Subject: five-way cable junction for 25/28 kV vaults

We maintain underground 25/28 kV circuits and need an insulated junction bar that joins five cables of one phase on a vault or cabinet wall. We buy about 2,000 a year. The vaults flood, and the air runs from -40 to 65 °C. With a connector or cap on every way, everything a fitter can touch must be at earth.

From the left we need main, tap, tap, main, main, with 101.6 mm between neighbouring centres. Mains carry 600 A and 25 kA for ten cycles; taps 200 A and 10 kA. Voltage to earth is 16.2 kV, impulse 140 kV, and corona must be out at 21.5 kV. Loss from end to end at 600 A should stay below 20 W.

Our connectors follow IEEE 386. Mains need the 600 A deadbreak cone: 39.9 mm at the tip, 52.1 mm at the foot, 81 mm long, 76 mm collar, 5/8-11 thread at least 29 mm deep, tightened to 75 N m. Taps need the 200 A well: mouth 44.5 mm, bottom 36.5 mm, 70 mm deep, contact face 49 mm down, 3/8-16 stud standing 12.7 mm proud, tightened to 17 N m. Fitters damage these studs, so one must be replaceable on site.

Fitters pull connectors off with up to 900 N. They also need a parking place at each end for our standoff bushings. These slide into a 50.8 mm slot, and their clamp screw lands on flat metal 60 mm in front of the bushing's axis. Allow 450 N of pull there.

The walls have six 1/2 in anchors, three at 304.8 mm pitch in each of two rows 139.7 mm apart. Our earth wire is 13 to 53 mm². There is room for 760 x 190 mm on the wall and 170 mm out from it. One person lifts the unit into place, so 12 kg at most.

We are aiming for a factory cost of about 350 dollars.

---

**Five ways between two rows of anchors**

The wall pattern settles the layout first. The anchor rows are 139.7 mm apart, and with narrow washers, 27 mm across, 112.7 mm is left between them. I look at staggering the ways in two rows to shorten the unit. At 101.6 mm between centres, a full stagger puts the rows 88 mm apart, and the housing runs over the anchors. So the ways stand in one row, 406.4 mm from first to last. A parking stand beyond each end, at about the same spacing, brings the length to 685.8 mm, inside the 760 mm allowed.

**Where the voltage goes**

Bare bars in an air-filled box are cheap, but 140 kV of impulse needs roughly 250 mm of air, more than the whole width, and the vault floods. I choose solid rubber between two conductive skins: an inner one at bus voltage that hides edges and welds, and an outer one at earth. Both skins and the insulation are EPDM, so they cure to one another and leave no air at the boundaries.

The height of the block adds up from the middle: 15 mm of bus, twice 2 mm of inner shield, twice 12 mm of insulation and twice 2.5 mm of jacket make 48 mm. The 12 mm carries 16.2 / 12 = 1.35 kV/mm in service and 140 / 12 = 11.7 kV/mm on impulse, as means, against a compound specified for at least 25 kV/mm.

**The conductor**

Copper is the obvious bus, but cost decides against it. For equal resistance it weighs nearly twice as much as aluminium, about 1.6 kg against 0.8 kg for the bar, at several times the price per kilogram. I take 6101-T6 bar, 50 x 15 mm with 4 mm edge radii, 736 mm² in section. That gives 0.8 A/mm² at 600 A, and 1.4 A/mm² beside a post's hole if the spigot carries nothing.

From end to end, 406 mm of bus is about 17 micro-ohms and two posts, thinned by their threads, add 11. With the welds I count 29. That is 10 W cold and about 13 W at 90 °C. Outside the welds, the smallest section on the main path is the post's contact face, 392 mm². At 25 kA it sees 64 A/mm² and warms by about 11 K in ten cycles. A post's upper fillet, 267 mm², would warm by about 24 K if it carried everything, or up to twice that with a resistive filler.

Milling bus and posts from one block would start with over 8 kg of aluminium. Bolted posts could loosen where nobody can reach them. So the posts are turned, set in the bus by spigots and TIG welded. The spigots end 5 mm short of the bus's underside, so the lower welds lie sunk. Facing and tapping follow welding, in one clamping, which puts all five ways true to each other.

The main post is 30 mm in diameter. Tightening to 75 N m loads the 4 mm fillet at its foot with 75,000 / (15 x 267) = 19 MPa in shear, about half of what softened metal bears. In a fault of 62.5 kA peak, neighbouring posts repel each other with 7.7 N/mm, which over 125 mm gives 60 N m at the bus. I allow 70 N m for the connectors. The bar then sees 70,000 / 1,794 = 39 MPa beside the weld, against 69 MPa for softened metal.

**Cones and wells**

The heights follow from the interfaces. The housing's roof lies 54 mm above the wall. Above it come a 2 mm bead, 10 mm of earthed collar for the connector's cuff, 4.9 mm of bare shoulder and the 81 mm cone. The post stands 0.5 mm proud, so that metal stops the cable lug before rubber does. The total is 152.4 mm.

In the well, the contact's face is flush with a 24 mm pedestal of conductive rubber, and the insert's skirt fills the trough around it. A stud in one piece with the contact would mean scrapping the junction when it is damaged. I make it a separate threaded rod of chromium copper with a 4 mm socket, held by removable thread lock. At 17 N m it pulls with about 8.9 kN, which is 200 MPa of tension at the thread root; with half the torque twisting it, about 260 MPa combined, against 450 MPa yield. The contact's face, 197 mm², carries the current, 1.0 A/mm² at 200 A.

An insert whose skirt falls 1 to 3 mm short leaves air in the trough. Between walls of insulation this air would be stressed by my estimate to as much as 2.7 kV/mm at 21.5 kV; that peaks at 3.8, above air's 3. So the inner shield rises to form the whole pedestal and lines the lowest 7 mm of the trough, and bus voltage surrounds the air. Above the lining the pedestal sees 21.5 / (12 x ln(32.6 / 12)) = 1.8 kV/mm. In a live trough 6 mm wide, the 4 mm down to the shortest skirt's end reduce this to e^(-π x 4 / 6) = 0.12 of itself. Even tripled at the step from rubber to air, about 0.7 kV/mm is left, peaking at 0.9. The price is a live edge 11 mm from the jacket. Rounded to 2.5 mm, it sees by my estimate 2.3 kV/mm in service and 20 kV/mm on impulse.

**Holding rubber in a steel channel**

The housing is a hat channel in 304 stainless, 107 mm wide, with flanges on the anchors and a flat plate closing its back. Press tools 686 mm long would be hard to pay back at 2,000 a year within the cost aim, so it is laser cut and bent. One sheet thickness, 2.5 mm, serves channel, plate and stands. The steel weighs about 5.6 kg; in 4 mm it would reach 9 kg and take the unit past 12 kg.

The block pushes up through five 80.5 mm ports. Beads of 82 mm snap through and hold it during assembly. Clamping it solidly between roof and plate would leave it loose or jammed as the moulded height varies. Instead, ten ribs on the block's lower bevels are squeezed 2 mm by the plate. The bevel gives them about 8 mm of free height, where the flat floor would leave only 3 mm. I estimate 1.5 kN against the roof, still to be tested. Under a hard push the floor lands on the plate after 1 mm.

The jacket has to be earthed without depending on that height. Each neck has four nubs that the port's edge squeezes by 1.25 mm, twenty contacts in all. A bought lug on the rear wall takes the customer's wire. It stands clear of the wall bolt's socket, and the wire runs above the nameplate.

The parking stand is a slotted bridge welded on the roof. Its slot ends far back, so the clamp screw finds flat roof up to 65 mm in front of the standoff's axis. At 450 N each 12.6 mm strip beside the slot takes 225 N about 10 mm from its leg. Over 50 mm of length that is some 43 MPa; an off-centre pull is worse, up to 86 MPa if one strip takes it all, against about 205 MPa yield.

**From bare metal to finished block**

The welded conductor is primed, except its tinned contacts, and the inner shield is moulded over it and buffed, except in the wells' troughs, which the cores of the insulation's mould fill. The two jacket shells are moulded separately and closed round it with a 4 mm lap. The mould holds the conductor by its threads while insulation enters through an 8 mm port in the jacket's floor and air leaves at the ways. After cure the sprue is trimmed and the studs go in. The block is then tested for corona and withstand.

The stands are welded to the bracket, which is then passivated. The bracket goes down over the block and the lug is bolted on. The plate follows, on eight flush M4 screws until the wall bolts clamp it, and last the nameplate.

**Check against the brief**

- Way order and spacing: met, 101.6 mm.
- Room: met, 685.8 x 171.5 x 152.4 mm in 760 x 190 x 170 mm; the lug and its screw stay inside the flange's width.
- Mass: met, 10.3 kg against 12 kg.
- Loss: met by calculation, 13 W against 20 W.
- Fault current: heating met, about 11 K at the mains' contact faces, under 10 K at the taps' and some 50 K at worst in the welds. From 90 °C that stays far below the 250 °C EPDM insulation bears in a short circuit. Fault forces to be tested.
- Impulse and corona: to be tested. Before release the wells must pass the corona and withstand tests with the shortest skirt too; by my estimate the air under it peaks at 0.9 kV/mm, against the 3 it bears.
- Flooding, -40 to 65 °C: to be tested. I estimate the bus 20 K above ambient. Aged and at -40 °C, ribs and nubs may keep only about 0.3 mm of squeeze; if the jacket loses its earth there, the nubs must stand prouder.
- Everything touchable at earth: met by layout with all ways covered; contact through the nubs to be tested.
- Connector interfaces: nominal sizes met, with 30 mm of full thread in the mains. The well must be checked against the standard's tolerances before its cores are cut.
- Tightening torques: met by calculation in the metal; the rubber block's hold in the bracket to be tested.
- Replaceable stud: met only while its socket takes the key. A way to extract a stud with a spoilt socket must be worked out, and the thread lock's release torque checked against the 4 mm key.
- Pull of 900 N: low stress in posts (900 / 267 = 3.4 MPa at the upper fillet) and studs (900 / 45 = 20 MPa); rubber bonds and bracket to be tested.
- Parking: slot and screw position met; 450 N to be tested.
- Anchors: pattern met, but only with narrow washers. There is 13.85 mm of flat between slot centre and bend, and a washer needs 13.5 mm. When its bolt sits at the slot's edge, 0.8 mm off centre, the washer laps the bend by 0.45 mm, which lifts its rim by only about 0.04 mm.
- Earth wire: met by the lug, 13 to 53 mm².
- Cost: not costed; parts, moulding and assembly must be priced against the 350 dollars before release. Aluminium, one sheet thickness and bending without press tools serve it.

One question stays open. The earth lug drains charging current only; a through fault must return by the cables' neutrals. The customer has yet to confirm that these are joined past the junction and carry 25 kA; if not, the lug and its M6 screw must give way to a fault-rated earth connection.

design.py (build123d, millimetres) builds the pieces and their assembly, and ends with product, the parts list, where each made piece names the folder of its shop programs. Its other words: bodies: what moves as one, the first standing still; joins: how the copies of a body hold; order: each copy with the way it comes from, and how far; stands: false if it is held, hung or bolted down; mounted: what a wall, door or bench holds; in_place: wound, tied or threaded where it sits; yearly: how many are made in a year; spec: the ratings, loads, sizes and flows of such a product; tools: tool points with their payload.

FILE: design.py
"""Five-point moulded rubber cable junction, 25/28 kV class: three 600 A bushings and two 200 A wells on one bus."""
from math import radians, sqrt, tan

from build123d import *


# Ways
PITCH = 101.6
BUSHINGS = [(i * PITCH, 0) for i in (-2, 1, 2)]
WELLS = [(i * PITCH, 0) for i in (-1, 0)]

# Bracket and shield plate; every name in _Z is a height above the mounting face
LENGTH, CHANNEL_Z, SHEET, BEND_R = 685.8, 54, 2.5, 2.5
WIDTH, CHANNEL_W, CORNER_R, PORT_D = 171.5, 107, 2, 80.5
SLOT_L, SLOT_W, SLOT_PITCH, SLOT_ROWS = 25.4, 14.3, 304.8, 139.7  # for 1/2 in bolts on narrow washers, 27 across (ASME B18.21.1)
GROUND_D, GROUND_X, GROUND_Z = 7, SLOT_PITCH, 37
SIDE_HOLE_D, SIDE_HOLE_X, SIDE_HOLE_Z = 4.5, 73, 29

# Flush M4 screws hold the shield plate until the wall bolts clamp it
PLATE_SCREWS = [(i * j * SLOT_PITCH / 4, j * SLOT_ROWS / 2) for j in (-1, 1) for i in (-3, -1, 1, 3)]
FLUSH_D, FLUSH_L, FLUSH_HEAD_D, FLUSH_KEY, FLUSH_KEY_H = 4, 5, 9, 2.5, 1.5
FLUSH_HOLE_D = 5.5  # wide, so that the countersink leaves a land

# Parking stand, for the foot of a standoff bushing
STAND_W, STAND_L, STAND_H, STAND_SLOPE, STAND_X = 76, 70, 29, 6, 304
PARK_W, PARK_LEAD_R = 50.8, 7
STAND_Y, PARK_WEB = 56, 12  # the slot ends far back, so that the standoff's clamp screw finds flat roof

# Moulded block
BODY_L, BODY_W, BODY_H, BODY_CORNER_R, BODY_EDGE_R = 495.3, 88.9, 48, 12.7, 3.5
JACKET, LAP, DRAFT, THROAT_R = 2.5, 4, 0.5, 3
CORE_TAPER = 0.5  # a side, on short cores
ROOF_Z = CHANNEL_Z - SHEET
BUS_Z = ROOF_Z - BODY_H / 2
FILL_D, FILL_R = 8, 2  # port in the floor, through which the insulation is injected; the shield plate covers it

# A pair of ribs under each way springs the block against the roof; they stand on its bevel
BEVEL = 10
RIB_L, RIB_W, RIB_H, RIB_R, RIB_ROWS, RIB_DRAFT, RIB_SQUEEZE = 40, 4.5, 12, 2, 79, 5, 2

# Collar of each way, with a bead that snaps through the bracket
COLLAR_D, COLLAR_Z = 76, 66
BEAD_D, BEAD_H, BEAD_LAND = 82, 2, 0.5
NECK_D = PORT_D - 1.2
NUBS, NUB_D, NUB_R, NUB_SQUEEZE = 4, 4, 1.8, 1.25  # round each neck; they press on the port's edge and earth the jacket

# Bushing: IEEE 386 600 A deadbreak interface, 15/25 kV (cone D)
CONE_TIP_D, CONE_FOOT_D, CONE_L = 39.9, 52.1, 81
POST_Z, POST_PROUD, EDGE_R = 152.4, 0.5, 2
TIP_Z = POST_Z - POST_PROUD
SHOULDER_Z = TIP_Z - CONE_L

# Well: IEEE 386 200 A bushing well. The insert's contact seats on the well contact, flush with the pedestal,
# and its rubber skirt fills the trough: the whole taper seals, and air under a short skirt lies within the inner shield.
# The cavity's sizes are nominal, not the standard's toleranced ones
WELL_FOOT_D, WELL_TOP_D, WELL_STEP_Z, WELL_STEP_H = 70.5, 69, 117, 3
GROOVE_D, GROOVE_Z = 65.5, 127
RIM_D, RIM_Z = 66.5, 133.4
MOUTH_D, BOTTOM_D, WELL_DEPTH, SEAT_DEPTH, PEDESTAL_D = 44.5, 36.5, 70, 49, 24
TROUGH_R, MOUTH_LEAD = 2.5, 1

# Conductor and its shield
BUS_W, BUS_T, BUS_EDGE_R = 50, 15, 4
BUS_L = 4 * PITCH + BUS_W
POST_D, POST_FACE_D, POST_SPIGOT_D = 30, 28, 20
CONTACT_D, CONTACT_FACE_D, CONTACT_SPIGOT_D = 20, 19, 16
TIP_BEVEL = 30  # to the axis; face, bevel and thread are cut after welding, and the mould's cores close on them
SPIGOT_L = 10  # ends inside the bus, so that its weld lies sunk
SPIGOT_PLAY, SPIGOT_CHAMFER, EDGE_BREAK = 0.1, 1, 0.5
SHIELD, SLEEVE_Z, SLEEVE_FLARE, SLEEVE_R = 2, 60, 2.5, 1.5
LINING_D, LINING_H, LINING_R = 43.3, 7, 2.5  # round the foot of a well's trough, 4 above the end of the shortest skirt

# Threads as (major diameter, pitch)
UNC_5_8, UNC_3_8 = (15.875, 25.4 / 11), (9.525, 25.4 / 16)
POST_HOLE = {"thread": UNC_5_8, "deep": 37, "drill": 13.5, "drill_deep": 42}  # 30 of full thread above the tap's lead
CONTACT_HOLE = {"thread": UNC_3_8, "deep": 25, "drill": 8, "drill_deep": 28}  # 20 of full thread
DRILL_POINT = 118

# Replaceable well stud of drawn and aged bar, 450 MPa yield, for an insert tightened to 17 N m
STUD_L, STUD_PIN_D, STUD_PIN_L = 41, 7, 10
STUD_KEY, STUD_KEY_H, STUD_PILOT_D, STUD_PILOT_H = 4, 5, 4.1, 6.5

BUS_TOP_Z = BUS_Z + BUS_T / 2
CONTACT_Z = RIM_Z - SEAT_DEPTH
LINING_Z = RIM_Z - WELL_DEPTH + LINING_H
STUD_Z = CONTACT_Z - CONTACT_HOLE["drill_deep"] - (CONTACT_HOLE["drill"] - STUD_PIN_D) / 2 / tan(radians(DRILL_POINT / 2))
POST_H, CONTACT_H = POST_Z - BUS_TOP_Z, CONTACT_Z - BUS_TOP_Z
POST, CONTACT = (POST_D, POST_FACE_D, POST_H), (CONTACT_D, CONTACT_FACE_D, CONTACT_H)

# Ground lug for 13 to 53 mm2 wire on an M6 screw, and nameplate, on the rear wall
# The lug drains the jacket's charging current; a through fault returns by the cables' neutrals.
LUG_L, LUG_W, LUG_H, LUG_TANG, LUG_BARREL_L, LUG_END = 38, 16, 20, 5, 16, 9
LUG_HOLE_D, LUG_WIRE_D, LUG_WIRE_H = 6.4, 10.5, 8
LUG_X = 272  # clear of the socket on the wall bolt, and of the block inside
LUG_SCREW_X = LUG_L - LUG_END - LUG_BARREL_L / 2
WIRE_SCREW_D, WIRE_SCREW_L, WIRE_SCREW_KEY, WIRE_SCREW_PROUD = 10, 16, 5, 5
SCREW_D, SCREW_L, SCREW_AF, SCREW_HEAD_H, NUT_H = 6, 16, 10, 4, 5.2
WASHER_D, WASHER_T, WASHER_TEETH, WASHER_NOTCH = 11, 0.7, 8, 2
NAME_L, NAME_W, NAME_T, NAME_X, NAME_Z = 88, 22, 0.5, -170, 20  # below the earth wire's run

# The moulded pieces have their origin in the middle of the bus; their sections are drawn as (radius, _Z).
SECTION = Plane.XZ.shift_origin((0, 0, -BUS_Z))
ON_FLOOR = (Align.CENTER, Align.CENTER, Align.MIN)


def corners(sketch, *points):
    """The sketch's corners at these points."""
    return [sketch.vertices().sort_by_distance((*point, 0))[0] for point in points]


def inner_edges(part):
    """Where holes or bosses meet the part's level faces."""
    return [edge for face in part.faces().filter_by(Plane.XY) for wire in face.inner_wires() for edge in wire.edges()]


def mounting_slots():
    with BuildSketch() as slots:
        with GridLocations(SLOT_PITCH, SLOT_ROWS, 3, 2):
            SlotOverall(SLOT_L, SLOT_W)
    return slots.sketch


def make_bracket():
    """Hat channel; its origin lies under the flanges."""
    high, outer, inner = CHANNEL_Z - SHEET, CHANNEL_W / 2, CHANNEL_W / 2 - SHEET
    with BuildPart() as bracket:
        with BuildSketch(Plane.YZ) as hat:
            Polygon((0, high - SHEET), (inner, high - SHEET), (inner, 0), (WIDTH / 2, 0), (WIDTH / 2, SHEET),
                    (outer, SHEET), (outer, high), (0, high), align=None)
            fillet(corners(hat, (inner, high - SHEET), (outer, SHEET)), BEND_R)
            fillet(corners(hat, (outer, high), (inner, 0)), BEND_R + SHEET)
            mirror(about=Plane.YZ)
        extrude(amount=LENGTH / 2, both=True)
        tips = bracket.edges().filter_by(Axis.Z).group_by(Axis.Y)
        fillet(tips[0] + tips[-1], CORNER_R)
        extrude(mounting_slots(), SHEET, mode=Mode.SUBTRACT)
        with Locations(*BUSHINGS, *WELLS):
            Hole(PORT_D / 2)
        with Locations(*PLATE_SCREWS):
            Hole(FLUSH_D / 2)
        with BuildSketch(Plane.XZ):
            for d, x, z in (GROUND_D, GROUND_X, GROUND_Z), (SIDE_HOLE_D, SIDE_HOLE_X, SIDE_HOLE_Z):
                with Locations((-x, z - SHEET), (x, z - SHEET)):
                    Circle(d / 2)
        extrude(amount=outer, mode=Mode.SUBTRACT)
        with BuildSketch(Plane.XZ):  # a lug hole at each end of the rear wall
            with Locations((-LUG_X, GROUND_Z - SHEET), (LUG_X, GROUND_Z - SHEET)):
                Circle(GROUND_D / 2)
        extrude(amount=-outer, mode=Mode.SUBTRACT)
    return bracket.part


def make_shield_plate():
    """Closes the channel's back, squeezes the jacket's ribs and screens its fill port."""
    with BuildPart() as plate:
        with BuildSketch():
            RectangleRounded(LENGTH, WIDTH, CORNER_R)
            add(mounting_slots(), mode=Mode.SUBTRACT)
        extrude(amount=SHEET)
        with Locations(*[Location((x, y, 0), (180, 0, 0)) for x, y in PLATE_SCREWS]):
            CounterSinkHole(FLUSH_HOLE_D / 2, FLUSH_HEAD_D / 2, counter_sink_angle=90)
    return plate.part


def make_parking_stand():
    """Slotted bridge; its origin lies between the feet, at the closed end."""
    with BuildPart() as stand:
        with BuildSketch(Plane.XZ):
            RectangleRounded(STAND_W, 2 * STAND_H, BEND_R + SHEET)
            offset(amount=-SHEET, mode=Mode.SUBTRACT)
        extrude(amount=STAND_L)
        split(bisect_by=Plane.XY.rotated((-STAND_SLOPE, 0, 0)))
        with BuildSketch():
            with Locations((0, -STAND_L)):
                SlotOverall(2 * (STAND_L - PARK_WEB), PARK_W, rotation=90)
        extrude(amount=STAND_H, mode=Mode.SUBTRACT)
        fillet(stand.edges().filter_by(Axis.Z).sort_by_distance((0, -STAND_L, STAND_H))[:2], PARK_LEAD_R)
    return stand.part


def make_nameplate():
    with BuildPart() as plate:
        with BuildSketch():
            RectangleRounded(NAME_L, NAME_W, CORNER_R)
        extrude(amount=NAME_T)
    return plate.part


def rounded_bar(cover=0):
    """The bus without its holes, grown by a cover."""
    with BuildPart() as bar:
        with BuildSketch():
            SlotOverall(BUS_L + 2 * cover, BUS_W + 2 * cover)
        extrude(amount=BUS_T / 2 + cover, both=True)
        fillet(bar.faces().filter_by(Plane.XY).edges(), BUS_EDGE_R + cover)
    return bar.part


def make_bus_bar():
    with BuildPart() as bus:
        add(rounded_bar())
        with Locations(*BUSHINGS):
            Hole(POST_SPIGOT_D / 2)
        with Locations(*WELLS):
            Hole(CONTACT_SPIGOT_D / 2)
        chamfer(inner_edges(bus), EDGE_BREAK)
    return bus.part


def drill_point(d):
    return d / 2 / tan(radians(DRILL_POINT / 2))


def plain_post(d, face_d, high):
    """Round conductor that stands on the bus, bevelled round its contact face."""
    bevel_h = (d - face_d) / 2 / tan(radians(TIP_BEVEL))
    with BuildPart() as post:
        with BuildSketch(Plane.XZ):
            Polygon((0, 0), (d / 2, 0), (d / 2, high - bevel_h), (face_d / 2, high), (0, high), align=None)
        revolve()
    return post.part


def tapped_post(d, face_d, high, spigot_d, thread, deep, drill, drill_deep):
    """A post with a spigot below and a blind thread above."""
    r = thread[0] / 2
    with BuildPart() as post:
        add(plain_post(d, face_d, high))
        with Locations((0, 0, -SPIGOT_L)):
            Cylinder((spigot_d - SPIGOT_PLAY) / 2, SPIGOT_L, align=ON_FLOOR)
        chamfer(post.edges().sort_by(Axis.Z)[0], SPIGOT_CHAMFER)
        with BuildSketch(Plane.XZ.shift_origin((0, 0, high))):
            Polygon((0, -drill_deep - drill_point(drill)), (drill / 2, -drill_deep), (drill / 2, -deep), (r, -deep),
                    (r, -EDGE_BREAK), (r + EDGE_BREAK, 0), (0, 0), align=None)
        revolve(mode=Mode.SUBTRACT)
    return post.part


def make_bushing_post():
    return tapped_post(*POST, POST_SPIGOT_D, **POST_HOLE)


def make_well_contact():
    return tapped_post(*CONTACT, CONTACT_SPIGOT_D, **CONTACT_HOLE)


def make_well_stud():
    """Its pin bottoms in the well contact. It draws the insert onto the contact's face, which carries the current."""
    r, pin, pilot = UNC_3_8[0] / 2, STUD_PIN_D / 2, STUD_PILOT_D / 2
    with BuildPart() as stud:
        with BuildSketch(Plane.XZ):
            Polygon((0, 0), (pin, 0), (pin, STUD_PIN_L), (r, STUD_PIN_L + r - pin), (r, STUD_L - r + pin), (pin, STUD_L),
                    (0, STUD_L), align=None)
        revolve()
        with BuildSketch(Plane.XZ.shift_origin((0, 0, STUD_L))):
            Polygon((0, -STUD_PILOT_H - drill_point(STUD_PILOT_D)), (pilot, -STUD_PILOT_H), (pilot, -EDGE_BREAK),
                    (pilot + EDGE_BREAK, 0), (0, 0), align=None)
        revolve(mode=Mode.SUBTRACT)
        with Locations((0, 0, STUD_L)):
            add(hexagon(STUD_KEY, -STUD_KEY_H), mode=Mode.SUBTRACT)
    return stud.part


def conductor():
    """The room that the welded bus, posts and contacts take."""
    # without the weld beads, which lie inside the flares and columns of the inner shield and in the pits under the spigots
    with BuildPart() as metal:
        add(rounded_bar())
        for places, post, spigot_d in (BUSHINGS, plain_post(*POST), POST_SPIGOT_D), (WELLS, plain_post(*CONTACT), CONTACT_SPIGOT_D):
            with Locations(*places):
                with Locations((0, 0, BUS_T / 2)):
                    add(post)
                with Locations((0, 0, -BUS_T / 2)):
                    Cylinder(spigot_d / 2, BUS_T - SPIGOT_L, align=ON_FLOOR, mode=Mode.SUBTRACT)
    return metal.part


def shield_sleeve(post_d):
    """Flares over the weld at a post's foot, passes the jacket's throat, and ends rounded."""
    r, foot = post_d / 2 + SHIELD, BUS_TOP_Z + SHIELD
    waist, top = (r + CORE_TAPER, foot + SLEEVE_FLARE), (r, SLEEVE_Z)
    with BuildPart() as sleeve:
        with BuildSketch(SECTION) as section:
            Polygon((0, foot), (r + SLEEVE_FLARE, foot), waist, top, (0, SLEEVE_Z), align=None)
            fillet(corners(section, waist, top), SLEEVE_R)
        revolve()
    return sleeve.part


def well_shield():
    """Column round a well's contact. The well's cavity, cut from it later, leaves the pedestal and the trough's lining."""
    edge = (LINING_D / 2, LINING_Z)
    with BuildPart() as column:
        with BuildSketch(SECTION) as section:
            Polygon((0, BUS_TOP_Z), (LINING_D / 2 + CORE_TAPER, BUS_TOP_Z), edge, (BOTTOM_D / 2, LINING_Z),
                    (BOTTOM_D / 2, CONTACT_Z), (0, CONTACT_Z), align=None)
            fillet(corners(section, edge), LINING_R)
        revolve()
    return column.part


def shielded_bus():
    with BuildPart() as covered:
        add(rounded_bar(SHIELD))
        for places, sleeve in (BUSHINGS, shield_sleeve(POST_D)), (WELLS, well_shield()):
            with Locations(*places):
                add(sleeve)
    return covered.part


def make_inner_shield():
    """Conductive skin at bus voltage: no edge or weld meets the insulation. Above it, conductive primer bonds the posts."""
    with BuildPart() as shield:
        add(shielded_bus())
        with Locations(*WELLS):
            add(well_cavity(), mode=Mode.SUBTRACT)
        add(conductor(), mode=Mode.SUBTRACT)
    return shield.part


def half_block(inset):
    """The moulded block on one side of the jacket's seam."""
    with BuildPart() as block:
        with BuildSketch():
            RectangleRounded(BODY_L - 2 * inset, BODY_W - 2 * inset, BODY_CORNER_R - inset)
        extrude(amount=BODY_H / 2 - inset, taper=DRAFT)
    return block.part


def upper_block(inset=0):
    with BuildPart() as block:
        add(half_block(inset))
        fillet(block.edges().group_by(Axis.Z)[-1], BODY_EDGE_R - inset)
    return block.part


def lower_block(inset=0):
    with BuildPart() as block:
        add(half_block(inset), rotation=(180, 0, 0))
        chamfer(block.edges().group_by(Axis.Z)[0], BEVEL - inset * (2 - sqrt(2)))
    return block.part


def seam_lap():
    """The inner half of the jacket's wall, where the base reaches up into the top."""
    with BuildPart() as lap:
        add(half_block(JACKET / 2))
        split(bisect_by=Plane.XY.offset(LAP), keep=Keep.BOTTOM)
    return lap.part


def turned(*points):
    """A solid of revolution about a way's axis, from its outside, bottom to top."""
    with BuildPart() as solid:
        with BuildSketch(SECTION):
            Polygon((0, points[0][1]), *points, (0, points[-1][1]), align=None)
        revolve()
    return solid.part


def jacket_room():
    """The inside of the closed jacket and its fill port, rounded where an edge faces the conductor."""
    throat = (COLLAR_D / 2 - JACKET, ROOF_Z - JACKET)
    bushing = turned(throat, (COLLAR_D / 2 - JACKET - CORE_TAPER, COLLAR_Z))
    well = turned(throat, (WELL_FOOT_D / 2 - JACKET, COLLAR_Z - JACKET), (WELL_TOP_D / 2 - JACKET, WELL_STEP_Z - JACKET),
                  (GROOVE_D / 2 - JACKET, WELL_STEP_Z + WELL_STEP_H), (GROOVE_D / 2 - JACKET - CORE_TAPER, GROOVE_Z))
    with BuildPart() as room:
        add(upper_block(JACKET))
        add(lower_block(JACKET))
        with Locations(*BUSHINGS):
            add(bushing)
        with Locations(*WELLS):
            add(well)
        fillet(inner_edges(room), THROAT_R)
        with Locations((0, 0, -BODY_H / 2)):
            Cylinder(FILL_D / 2, JACKET, align=ON_FLOOR)
        fillet(ShapeList(inner_edges(room)).sort_by(Axis.Z)[0], FILL_R)
    return room.part


def earthing_nubs():
    """Stand round a neck; their domes lead them into the port."""
    with BuildPart() as nub:
        add(turned((NUB_D / 2, ROOF_Z - JACKET), (NUB_D / 2, CHANNEL_Z + BEAD_H)))
        fillet(nub.edges().sort_by(Axis.Z)[-1], NUB_R)
    with BuildPart() as nubs:
        with PolarLocations((PORT_D - NUB_D) / 2 + NUB_SQUEEZE, NUBS):
            add(nub.part)
    return nubs.part


def make_jacket_top():
    """Earthed conductive shell over the block, the collars and the wells."""
    collar = [(NECK_D / 2, ROOF_Z), (NECK_D / 2, CHANNEL_Z), (BEAD_D / 2, CHANNEL_Z), (BEAD_D / 2, CHANNEL_Z + BEAD_LAND),
              (COLLAR_D / 2, CHANNEL_Z + BEAD_H), (COLLAR_D / 2, COLLAR_Z)]
    bushing, nubs = turned(*collar), earthing_nubs()
    well = turned(*collar, (WELL_FOOT_D / 2, COLLAR_Z), (WELL_TOP_D / 2, WELL_STEP_Z),
                  (GROOVE_D / 2, WELL_STEP_Z + WELL_STEP_H), (GROOVE_D / 2, GROOVE_Z))
    with BuildPart() as jacket:
        add(upper_block())
        with Locations(*BUSHINGS):
            add(bushing)
        with Locations(*WELLS):
            add(well)
        with Locations(*BUSHINGS, *WELLS):
            add(nubs)
        add(jacket_room(), mode=Mode.SUBTRACT)
        add(seam_lap(), mode=Mode.SUBTRACT)
    return jacket.part


def make_jacket_base():
    """Conductive tray; the shield plate squeezes its ribs by a quarter of their free height."""
    with BuildPart() as tray:
        add(lower_block())
        with BuildSketch(Plane.XY.offset(SHEET - RIB_SQUEEZE - BUS_Z)):
            with GridLocations(PITCH, RIB_ROWS, len(BUSHINGS + WELLS), 2):
                SlotOverall(RIB_L, RIB_W)
        extrude(amount=RIB_H, taper=-RIB_DRAFT)
        fillet(tray.edges().group_by(Axis.Z)[0], RIB_R)
        add(seam_lap())
        add(jacket_room(), mode=Mode.SUBTRACT)
    return tray.part


def bushing_cone():
    shoulder, foot, tip = (COLLAR_D / 2, SHOULDER_Z), (CONE_FOOT_D / 2, SHOULDER_Z), (CONE_TIP_D / 2, TIP_Z)
    with BuildPart() as cone:
        with BuildSketch(SECTION) as section:
            Polygon((0, COLLAR_Z), (COLLAR_D / 2, COLLAR_Z), shoulder, foot, tip, (0, TIP_Z), align=None)
            fillet(corners(section, shoulder, foot, tip), EDGE_R)
        revolve()
    return cone.part


def well_rim():
    with BuildPart() as rim:
        add(turned((RIM_D / 2, GROOVE_Z), (RIM_D / 2, RIM_Z)))
        fillet(rim.edges().sort_by(Axis.Z)[-1], EDGE_R)
    return rim.part


def well_cavity():
    """Tapered bore with a lead-in; a round trough runs about the contact's pedestal."""
    floor = RIM_Z - WELL_DEPTH
    trough = (PEDESTAL_D / 2 + CORE_TAPER, floor), (BOTTOM_D / 2, floor)
    with BuildPart() as cavity:
        with BuildSketch(SECTION) as section:
            Polygon((0, CONTACT_Z), (PEDESTAL_D / 2, CONTACT_Z), *trough, (MOUTH_D / 2, RIM_Z - MOUTH_LEAD),
                    (MOUTH_D / 2 + MOUTH_LEAD, RIM_Z), (0, RIM_Z), align=None)
            fillet(corners(section, *trough), TROUGH_R)
        revolve()
    return cavity.part


def make_insulation():
    """Fills the jacket, and stands out of it as the bare cones and well rims."""
    cone, rim, cavity = bushing_cone(), well_rim(), well_cavity()
    with BuildPart() as insulation:
        add(jacket_room())
        with Locations(*BUSHINGS):
            add(cone)
        with Locations(*WELLS):
            add(rim)
            add(cavity, mode=Mode.SUBTRACT)
        add(conductor(), mode=Mode.SUBTRACT)
        add(shielded_bus(), mode=Mode.SUBTRACT)
    return insulation.part


def make_ground_lug():
    with BuildPart() as lug:
        with Locations((LUG_L / 2 - LUG_END, 0)):
            Box(LUG_L, LUG_W, LUG_TANG, align=ON_FLOOR)
        with Locations((LUG_SCREW_X, 0)):
            Box(LUG_BARREL_L, LUG_W, LUG_H, align=ON_FLOOR)
        Hole(LUG_HOLE_D / 2)
        with Locations((LUG_SCREW_X, 0, LUG_WIRE_H)):
            Cylinder(LUG_WIRE_D / 2, LUG_BARREL_L, rotation=(0, 90, 0), mode=Mode.SUBTRACT)
            Cylinder(WIRE_SCREW_D / 2, LUG_H, align=ON_FLOOR, mode=Mode.SUBTRACT)
    return lug.part


def hexagon(af, high):
    with BuildPart() as prism:
        with BuildSketch():
            RegularPolygon(af / 2, 6, major_radius=False)
        extrude(amount=high)
    return prism.part


def make_plate_screw():
    with BuildPart() as screw:
        with BuildSketch(Plane.XZ):
            Polygon((0, -FLUSH_L), (FLUSH_D / 2, -FLUSH_L), (FLUSH_D / 2, (FLUSH_D - FLUSH_HEAD_D) / 2),
                    (FLUSH_HEAD_D / 2, 0), (0, 0), align=None)
        revolve()
        add(hexagon(FLUSH_KEY, -FLUSH_KEY_H), mode=Mode.SUBTRACT)
    return screw.part


def make_wire_screw():
    with BuildPart() as screw:
        with Locations((0, 0, -WIRE_SCREW_L / 2)):
            Cylinder(WIRE_SCREW_D / 2, WIRE_SCREW_L)
        add(hexagon(WIRE_SCREW_KEY, -WIRE_SCREW_KEY), mode=Mode.SUBTRACT)
    return screw.part


def make_ground_screw():
    with BuildPart() as screw:
        add(hexagon(SCREW_AF, SCREW_HEAD_H))
        with Locations((0, 0, -SCREW_L / 2)):
            Cylinder(SCREW_D / 2, SCREW_L)
    return screw.part


def make_lock_washer():
    with BuildPart() as washer:
        with BuildSketch():
            Circle(WASHER_D / 2)
            Circle(LUG_HOLE_D / 2, mode=Mode.SUBTRACT)
            with PolarLocations(WASHER_D / 2, WASHER_TEETH):
                Rectangle(WASHER_NOTCH, WASHER_NOTCH, mode=Mode.SUBTRACT)
        extrude(amount=WASHER_T)
    return washer.part


def make_ground_nut():
    with BuildPart() as nut:
        add(hexagon(SCREW_AF, NUT_H))
        Hole(SCREW_D / 2)
    return nut.part


def on_rear_wall(x, z, out=0):
    return Location((x, CHANNEL_W / 2 + out, z), (-90, 0, 0))


if __name__ == "__main__":
    post, contact, stud, stand = make_bushing_post(), make_well_contact(), make_well_stud(), make_parking_stand()
    plate_screw, body = make_plate_screw(), Location((0, 0, BUS_Z))
    assembly = Compound(children=[
        Location((0, 0, SHEET)) * make_bracket(),  # Bracket-1
        Location() * make_shield_plate(),  # Shield plate-1
        *[Location((x, y, 0), (180, 0, 0)) * plate_screw for x, y in PLATE_SCREWS],  # Plate screw
        *[Location((x, STAND_Y, CHANNEL_Z), (STAND_SLOPE, 0, 0)) * stand for x in (-STAND_X, STAND_X)],  # Parking stand
        body * make_bus_bar(),  # Bus bar-1
        *[Location((x, y, BUS_TOP_Z)) * post for x, y in BUSHINGS],  # Bushing post
        *[Location((x, y, BUS_TOP_Z)) * contact for x, y in WELLS],  # Well contact
        *[Location((x, y, STUD_Z)) * stud for x, y in WELLS],  # Well stud
        body * make_inner_shield(),  # Inner shield-1
        body * make_insulation(),  # Insulation-1
        body * make_jacket_top(),  # Jacket top-1
        body * make_jacket_base(),  # Jacket base-1
        on_rear_wall(NAME_X, NAME_Z) * make_nameplate(),  # Nameplate-1
        on_rear_wall(-LUG_X, GROUND_Z) * make_ground_lug(),  # Ground lug-1
        on_rear_wall(LUG_SCREW_X - LUG_X, GROUND_Z, LUG_H + WIRE_SCREW_PROUD) * make_wire_screw(),  # Wire screw-1
        on_rear_wall(-LUG_X, GROUND_Z, LUG_TANG) * make_ground_screw(),  # Ground screw-1
        on_rear_wall(-LUG_X, GROUND_Z, -SHEET - WASHER_T) * make_lock_washer(),  # Lock washer-1
        on_rear_wall(-LUG_X, GROUND_Z, -SHEET - WASHER_T - NUT_H) * make_ground_nut(),  # Ground nut-1
    ])

POSTS = [f"Bushing post-{i}" for i in (1, 2, 3)]
CONTACTS, STUDS, STANDS = ([f"{name}-1", f"{name}-2"] for name in ("Well contact", "Well stud", "Parking stand"))
STAINLESS = {"material": "stainless steel 304", "finish": "stainless steel"}
ALUMINIUM = {"material": "aluminium 6101-T6", "finish": "tin"}  # tin on contact faces and threads only; what is buried is primed
CONDUCTIVE = {"material": "rubber EPDM", "finish": "#1a1b1f plastic",
              "compound": "conductive, carbon-filled, peroxide-cured, 70 Shore A, 100 ohm cm at most (IEEE 592)"}
INSULATING = {"material": "rubber EPDM", "finish": "#404038 plastic",
              "compound": "insulating, clay-filled, filtered, peroxide-cured, 65 Shore A, 1e15 ohm cm and 25 kV/mm at least"}
UP, DOWN, REAR, FRONT = [0, 0, 1], [0, 0, -1], [0, 1, 0], [0, -1, 0]


def thread(male, size, top, long, x=0):
    return {"male": male, "d": size[0], "pitch": size[1], "from": [x, 0, top], "to": [x, 0, top - long]}


product = {
    "name": "Medium-voltage five-point cable junction",
    "yearly": 2000,
    "pieces": {
        "Bracket": {"folder": "bracket", **STAINLESS},
        "Shield plate": {"folder": "shield_plate", **STAINLESS},
        "Parking stand": {"folder": "parking_stand", **STAINLESS},
        "Nameplate": {"folder": "nameplate", **STAINLESS},
        "Bus bar": {"folder": "bus_bar", **ALUMINIUM, "finish": "dark grey paint"},
        "Bushing post": {"folder": "bushing_post", **ALUMINIUM, "threads": [thread(False, UNC_5_8, POST_H, POST_HOLE["deep"])]},
        "Well contact": {"folder": "well_contact", **ALUMINIUM, "threads": [thread(False, UNC_3_8, CONTACT_H, CONTACT_HOLE["deep"])]},
        "Well stud": {"folder": "well_stud", "material": "copper CuCr1Zr", "finish": "tin",
                      "threads": [thread(True, UNC_3_8, STUD_L, STUD_L - STUD_PIN_L)]},
        "Inner shield": {"folder": "inner_shield", **CONDUCTIVE},
        "Jacket top": {"folder": "jacket_top", **CONDUCTIVE},
        "Jacket base": {"folder": "jacket_base", **CONDUCTIVE},
        "Insulation": {"folder": "insulation", **INSULATING},
        "Ground lug": {"bought": "mechanical ground lug 13 to 53 mm2, M6 hole", "material": "copper", "finish": "tin", "grams": 43,
                       "threads": [thread(False, (WIRE_SCREW_D, 1.5), LUG_H, LUG_H - LUG_WIRE_H, LUG_SCREW_X)]},
        "Plate screw": {"bought": "ISO10642 M4x5", **STAINLESS},
        "Wire screw": {"bought": "ISO4026 M10x16", **STAINLESS},  # comes in the lug, and is tightened on the installer's wire
        "Ground screw": {"bought": "ISO4017 M6x16", **STAINLESS},
        "Lock washer": {"bought": "external-tooth lock washer DIN 6797 A 6.4", "grams": 0.3, **STAINLESS},
        "Ground nut": {"bought": "ISO4032 M6", **STAINLESS},
    },
    "bodies": {"frame": ["Bracket-1"]},
    "joins": [
        *[[post, "Bus bar-1", "weld"] for post in POSTS + CONTACTS],  # TIG: a 4 mm fillet round the foot, a 3 mm one in the pit under the spigot
        *[["Inner shield-1", metal, "overmould"] for metal in ["Bus bar-1"] + POSTS + CONTACTS],
        *[["Insulation-1", insert, "overmould"] for insert in ["Inner shield-1", "Jacket top-1", "Jacket base-1"] + POSTS],
        *[[stand, "Bracket-1", "weld"] for stand in STANDS],  # TIG: a fillet along the inner foot, a corner seam along the outer
        *[[stud, contact, "glue"] for stud, contact in zip(STUDS, CONTACTS)],  # removable thread lock, the contact's face left bare
        ["Jacket top-1", "Bracket-1", "snap"],  # holds during assembly; in service the roof and the shield plate clamp the block
        ["Nameplate-1", "Bracket-1", "glue"],  # waterproof acrylic adhesive
    ],
    "order": [
        {"put": ["Bus bar-1"]},
        {"put": POSTS + CONTACTS, "from": UP, "travel": 20},
        {"put": ["Inner shield-1"], "in_place": "poured"},  # injection moulded over the conductor
        {"put": ["Jacket top-1"], "from": UP, "travel": 140},
        {"put": ["Jacket base-1"], "from": DOWN, "travel": 30},
        {"put": ["Insulation-1"], "in_place": "poured"},  # injected and cured while the mould holds jacket and conductor apart
        {"put": STUDS, "from": UP, "travel": 90},
        {"group": "bracket", "steps": [{"put": ["Bracket-1"]}, {"put": STANDS, "from": UP, "travel": 20}]},
        {"put": ["@bracket"], "from": UP, "travel": 160},
        {"put": ["Ground lug-1"], "from": REAR, "travel": 40},
        {"put": ["Ground screw-1", "Wire screw-1"], "from": REAR, "travel": 40},
        {"put": ["Lock washer-1"], "from": FRONT, "travel": 20},
        {"put": ["Ground nut-1"], "from": FRONT, "travel": 20},
        {"put": ["Shield plate-1"], "from": DOWN, "travel": 20},
        {"put": [f"Plate screw-{i}" for i, _ in enumerate(PLATE_SCREWS, 1)], "from": DOWN, "travel": 20},
        {"put": ["Nameplate-1"], "from": REAR, "travel": 40},
    ],
    "stands": False,
    "mounted": ["Bracket-1", "Shield plate-1"],
    "spec": {
        "size": [LENGTH, WIDTH, POST_Z], "grams": 10300,
        # 28 kV between phases is 16.2 kV to earth; the currents are the bushings', the wells take 200 A and 10 kA
        "volts": 28000, "amps": 600, "hz": 60, "ka": 25, "bil_kv": 140, "watts_lost": 13, "cooling": "AN",
        "ip": 68,  # submersible and safe to touch only with a connector or insulating cap on every way
        "use": "outdoor, wet", "celsius": [-40, 65],
        "mates": [
            *[["Insulation-1", "cone D", [x, y, SHOULDER_Z], UP] for x, y in BUSHINGS],
            *[["Insulation-1", "bushing well", [x, y, RIM_Z], UP] for x, y in WELLS],  # the insert's side only, no tank flange
            *[[stand, "standoff foot in a 2 in slot"] for stand in STANDS],
            ["Bracket-1", "wall bolts on narrow 27 mm washers at 12 x 5.5 in"],
            ["Ground lug-1", "lug M6"],
        ],
        "swap": {"pull": UP, "grip": "Bracket-1", "release": "six wall bolts", "live": False, "tools": True},
        "loads": [{"on": "Bushing post-1", "newtons": 900, "way": UP}, {"on": "Well stud-1", "newtons": 900, "way": UP},
                  {"on": "Parking stand-1", "newtons": 450, "way": UP},
                  # the 70 N m of a 25 kA fault through the neighbouring way, as one force at the tip
                  {"on": "Bushing post-3", "newtons": 560, "way": [1, 0, 0], "at": [*BUSHINGS[-1], POST_Z]}],
    },
}
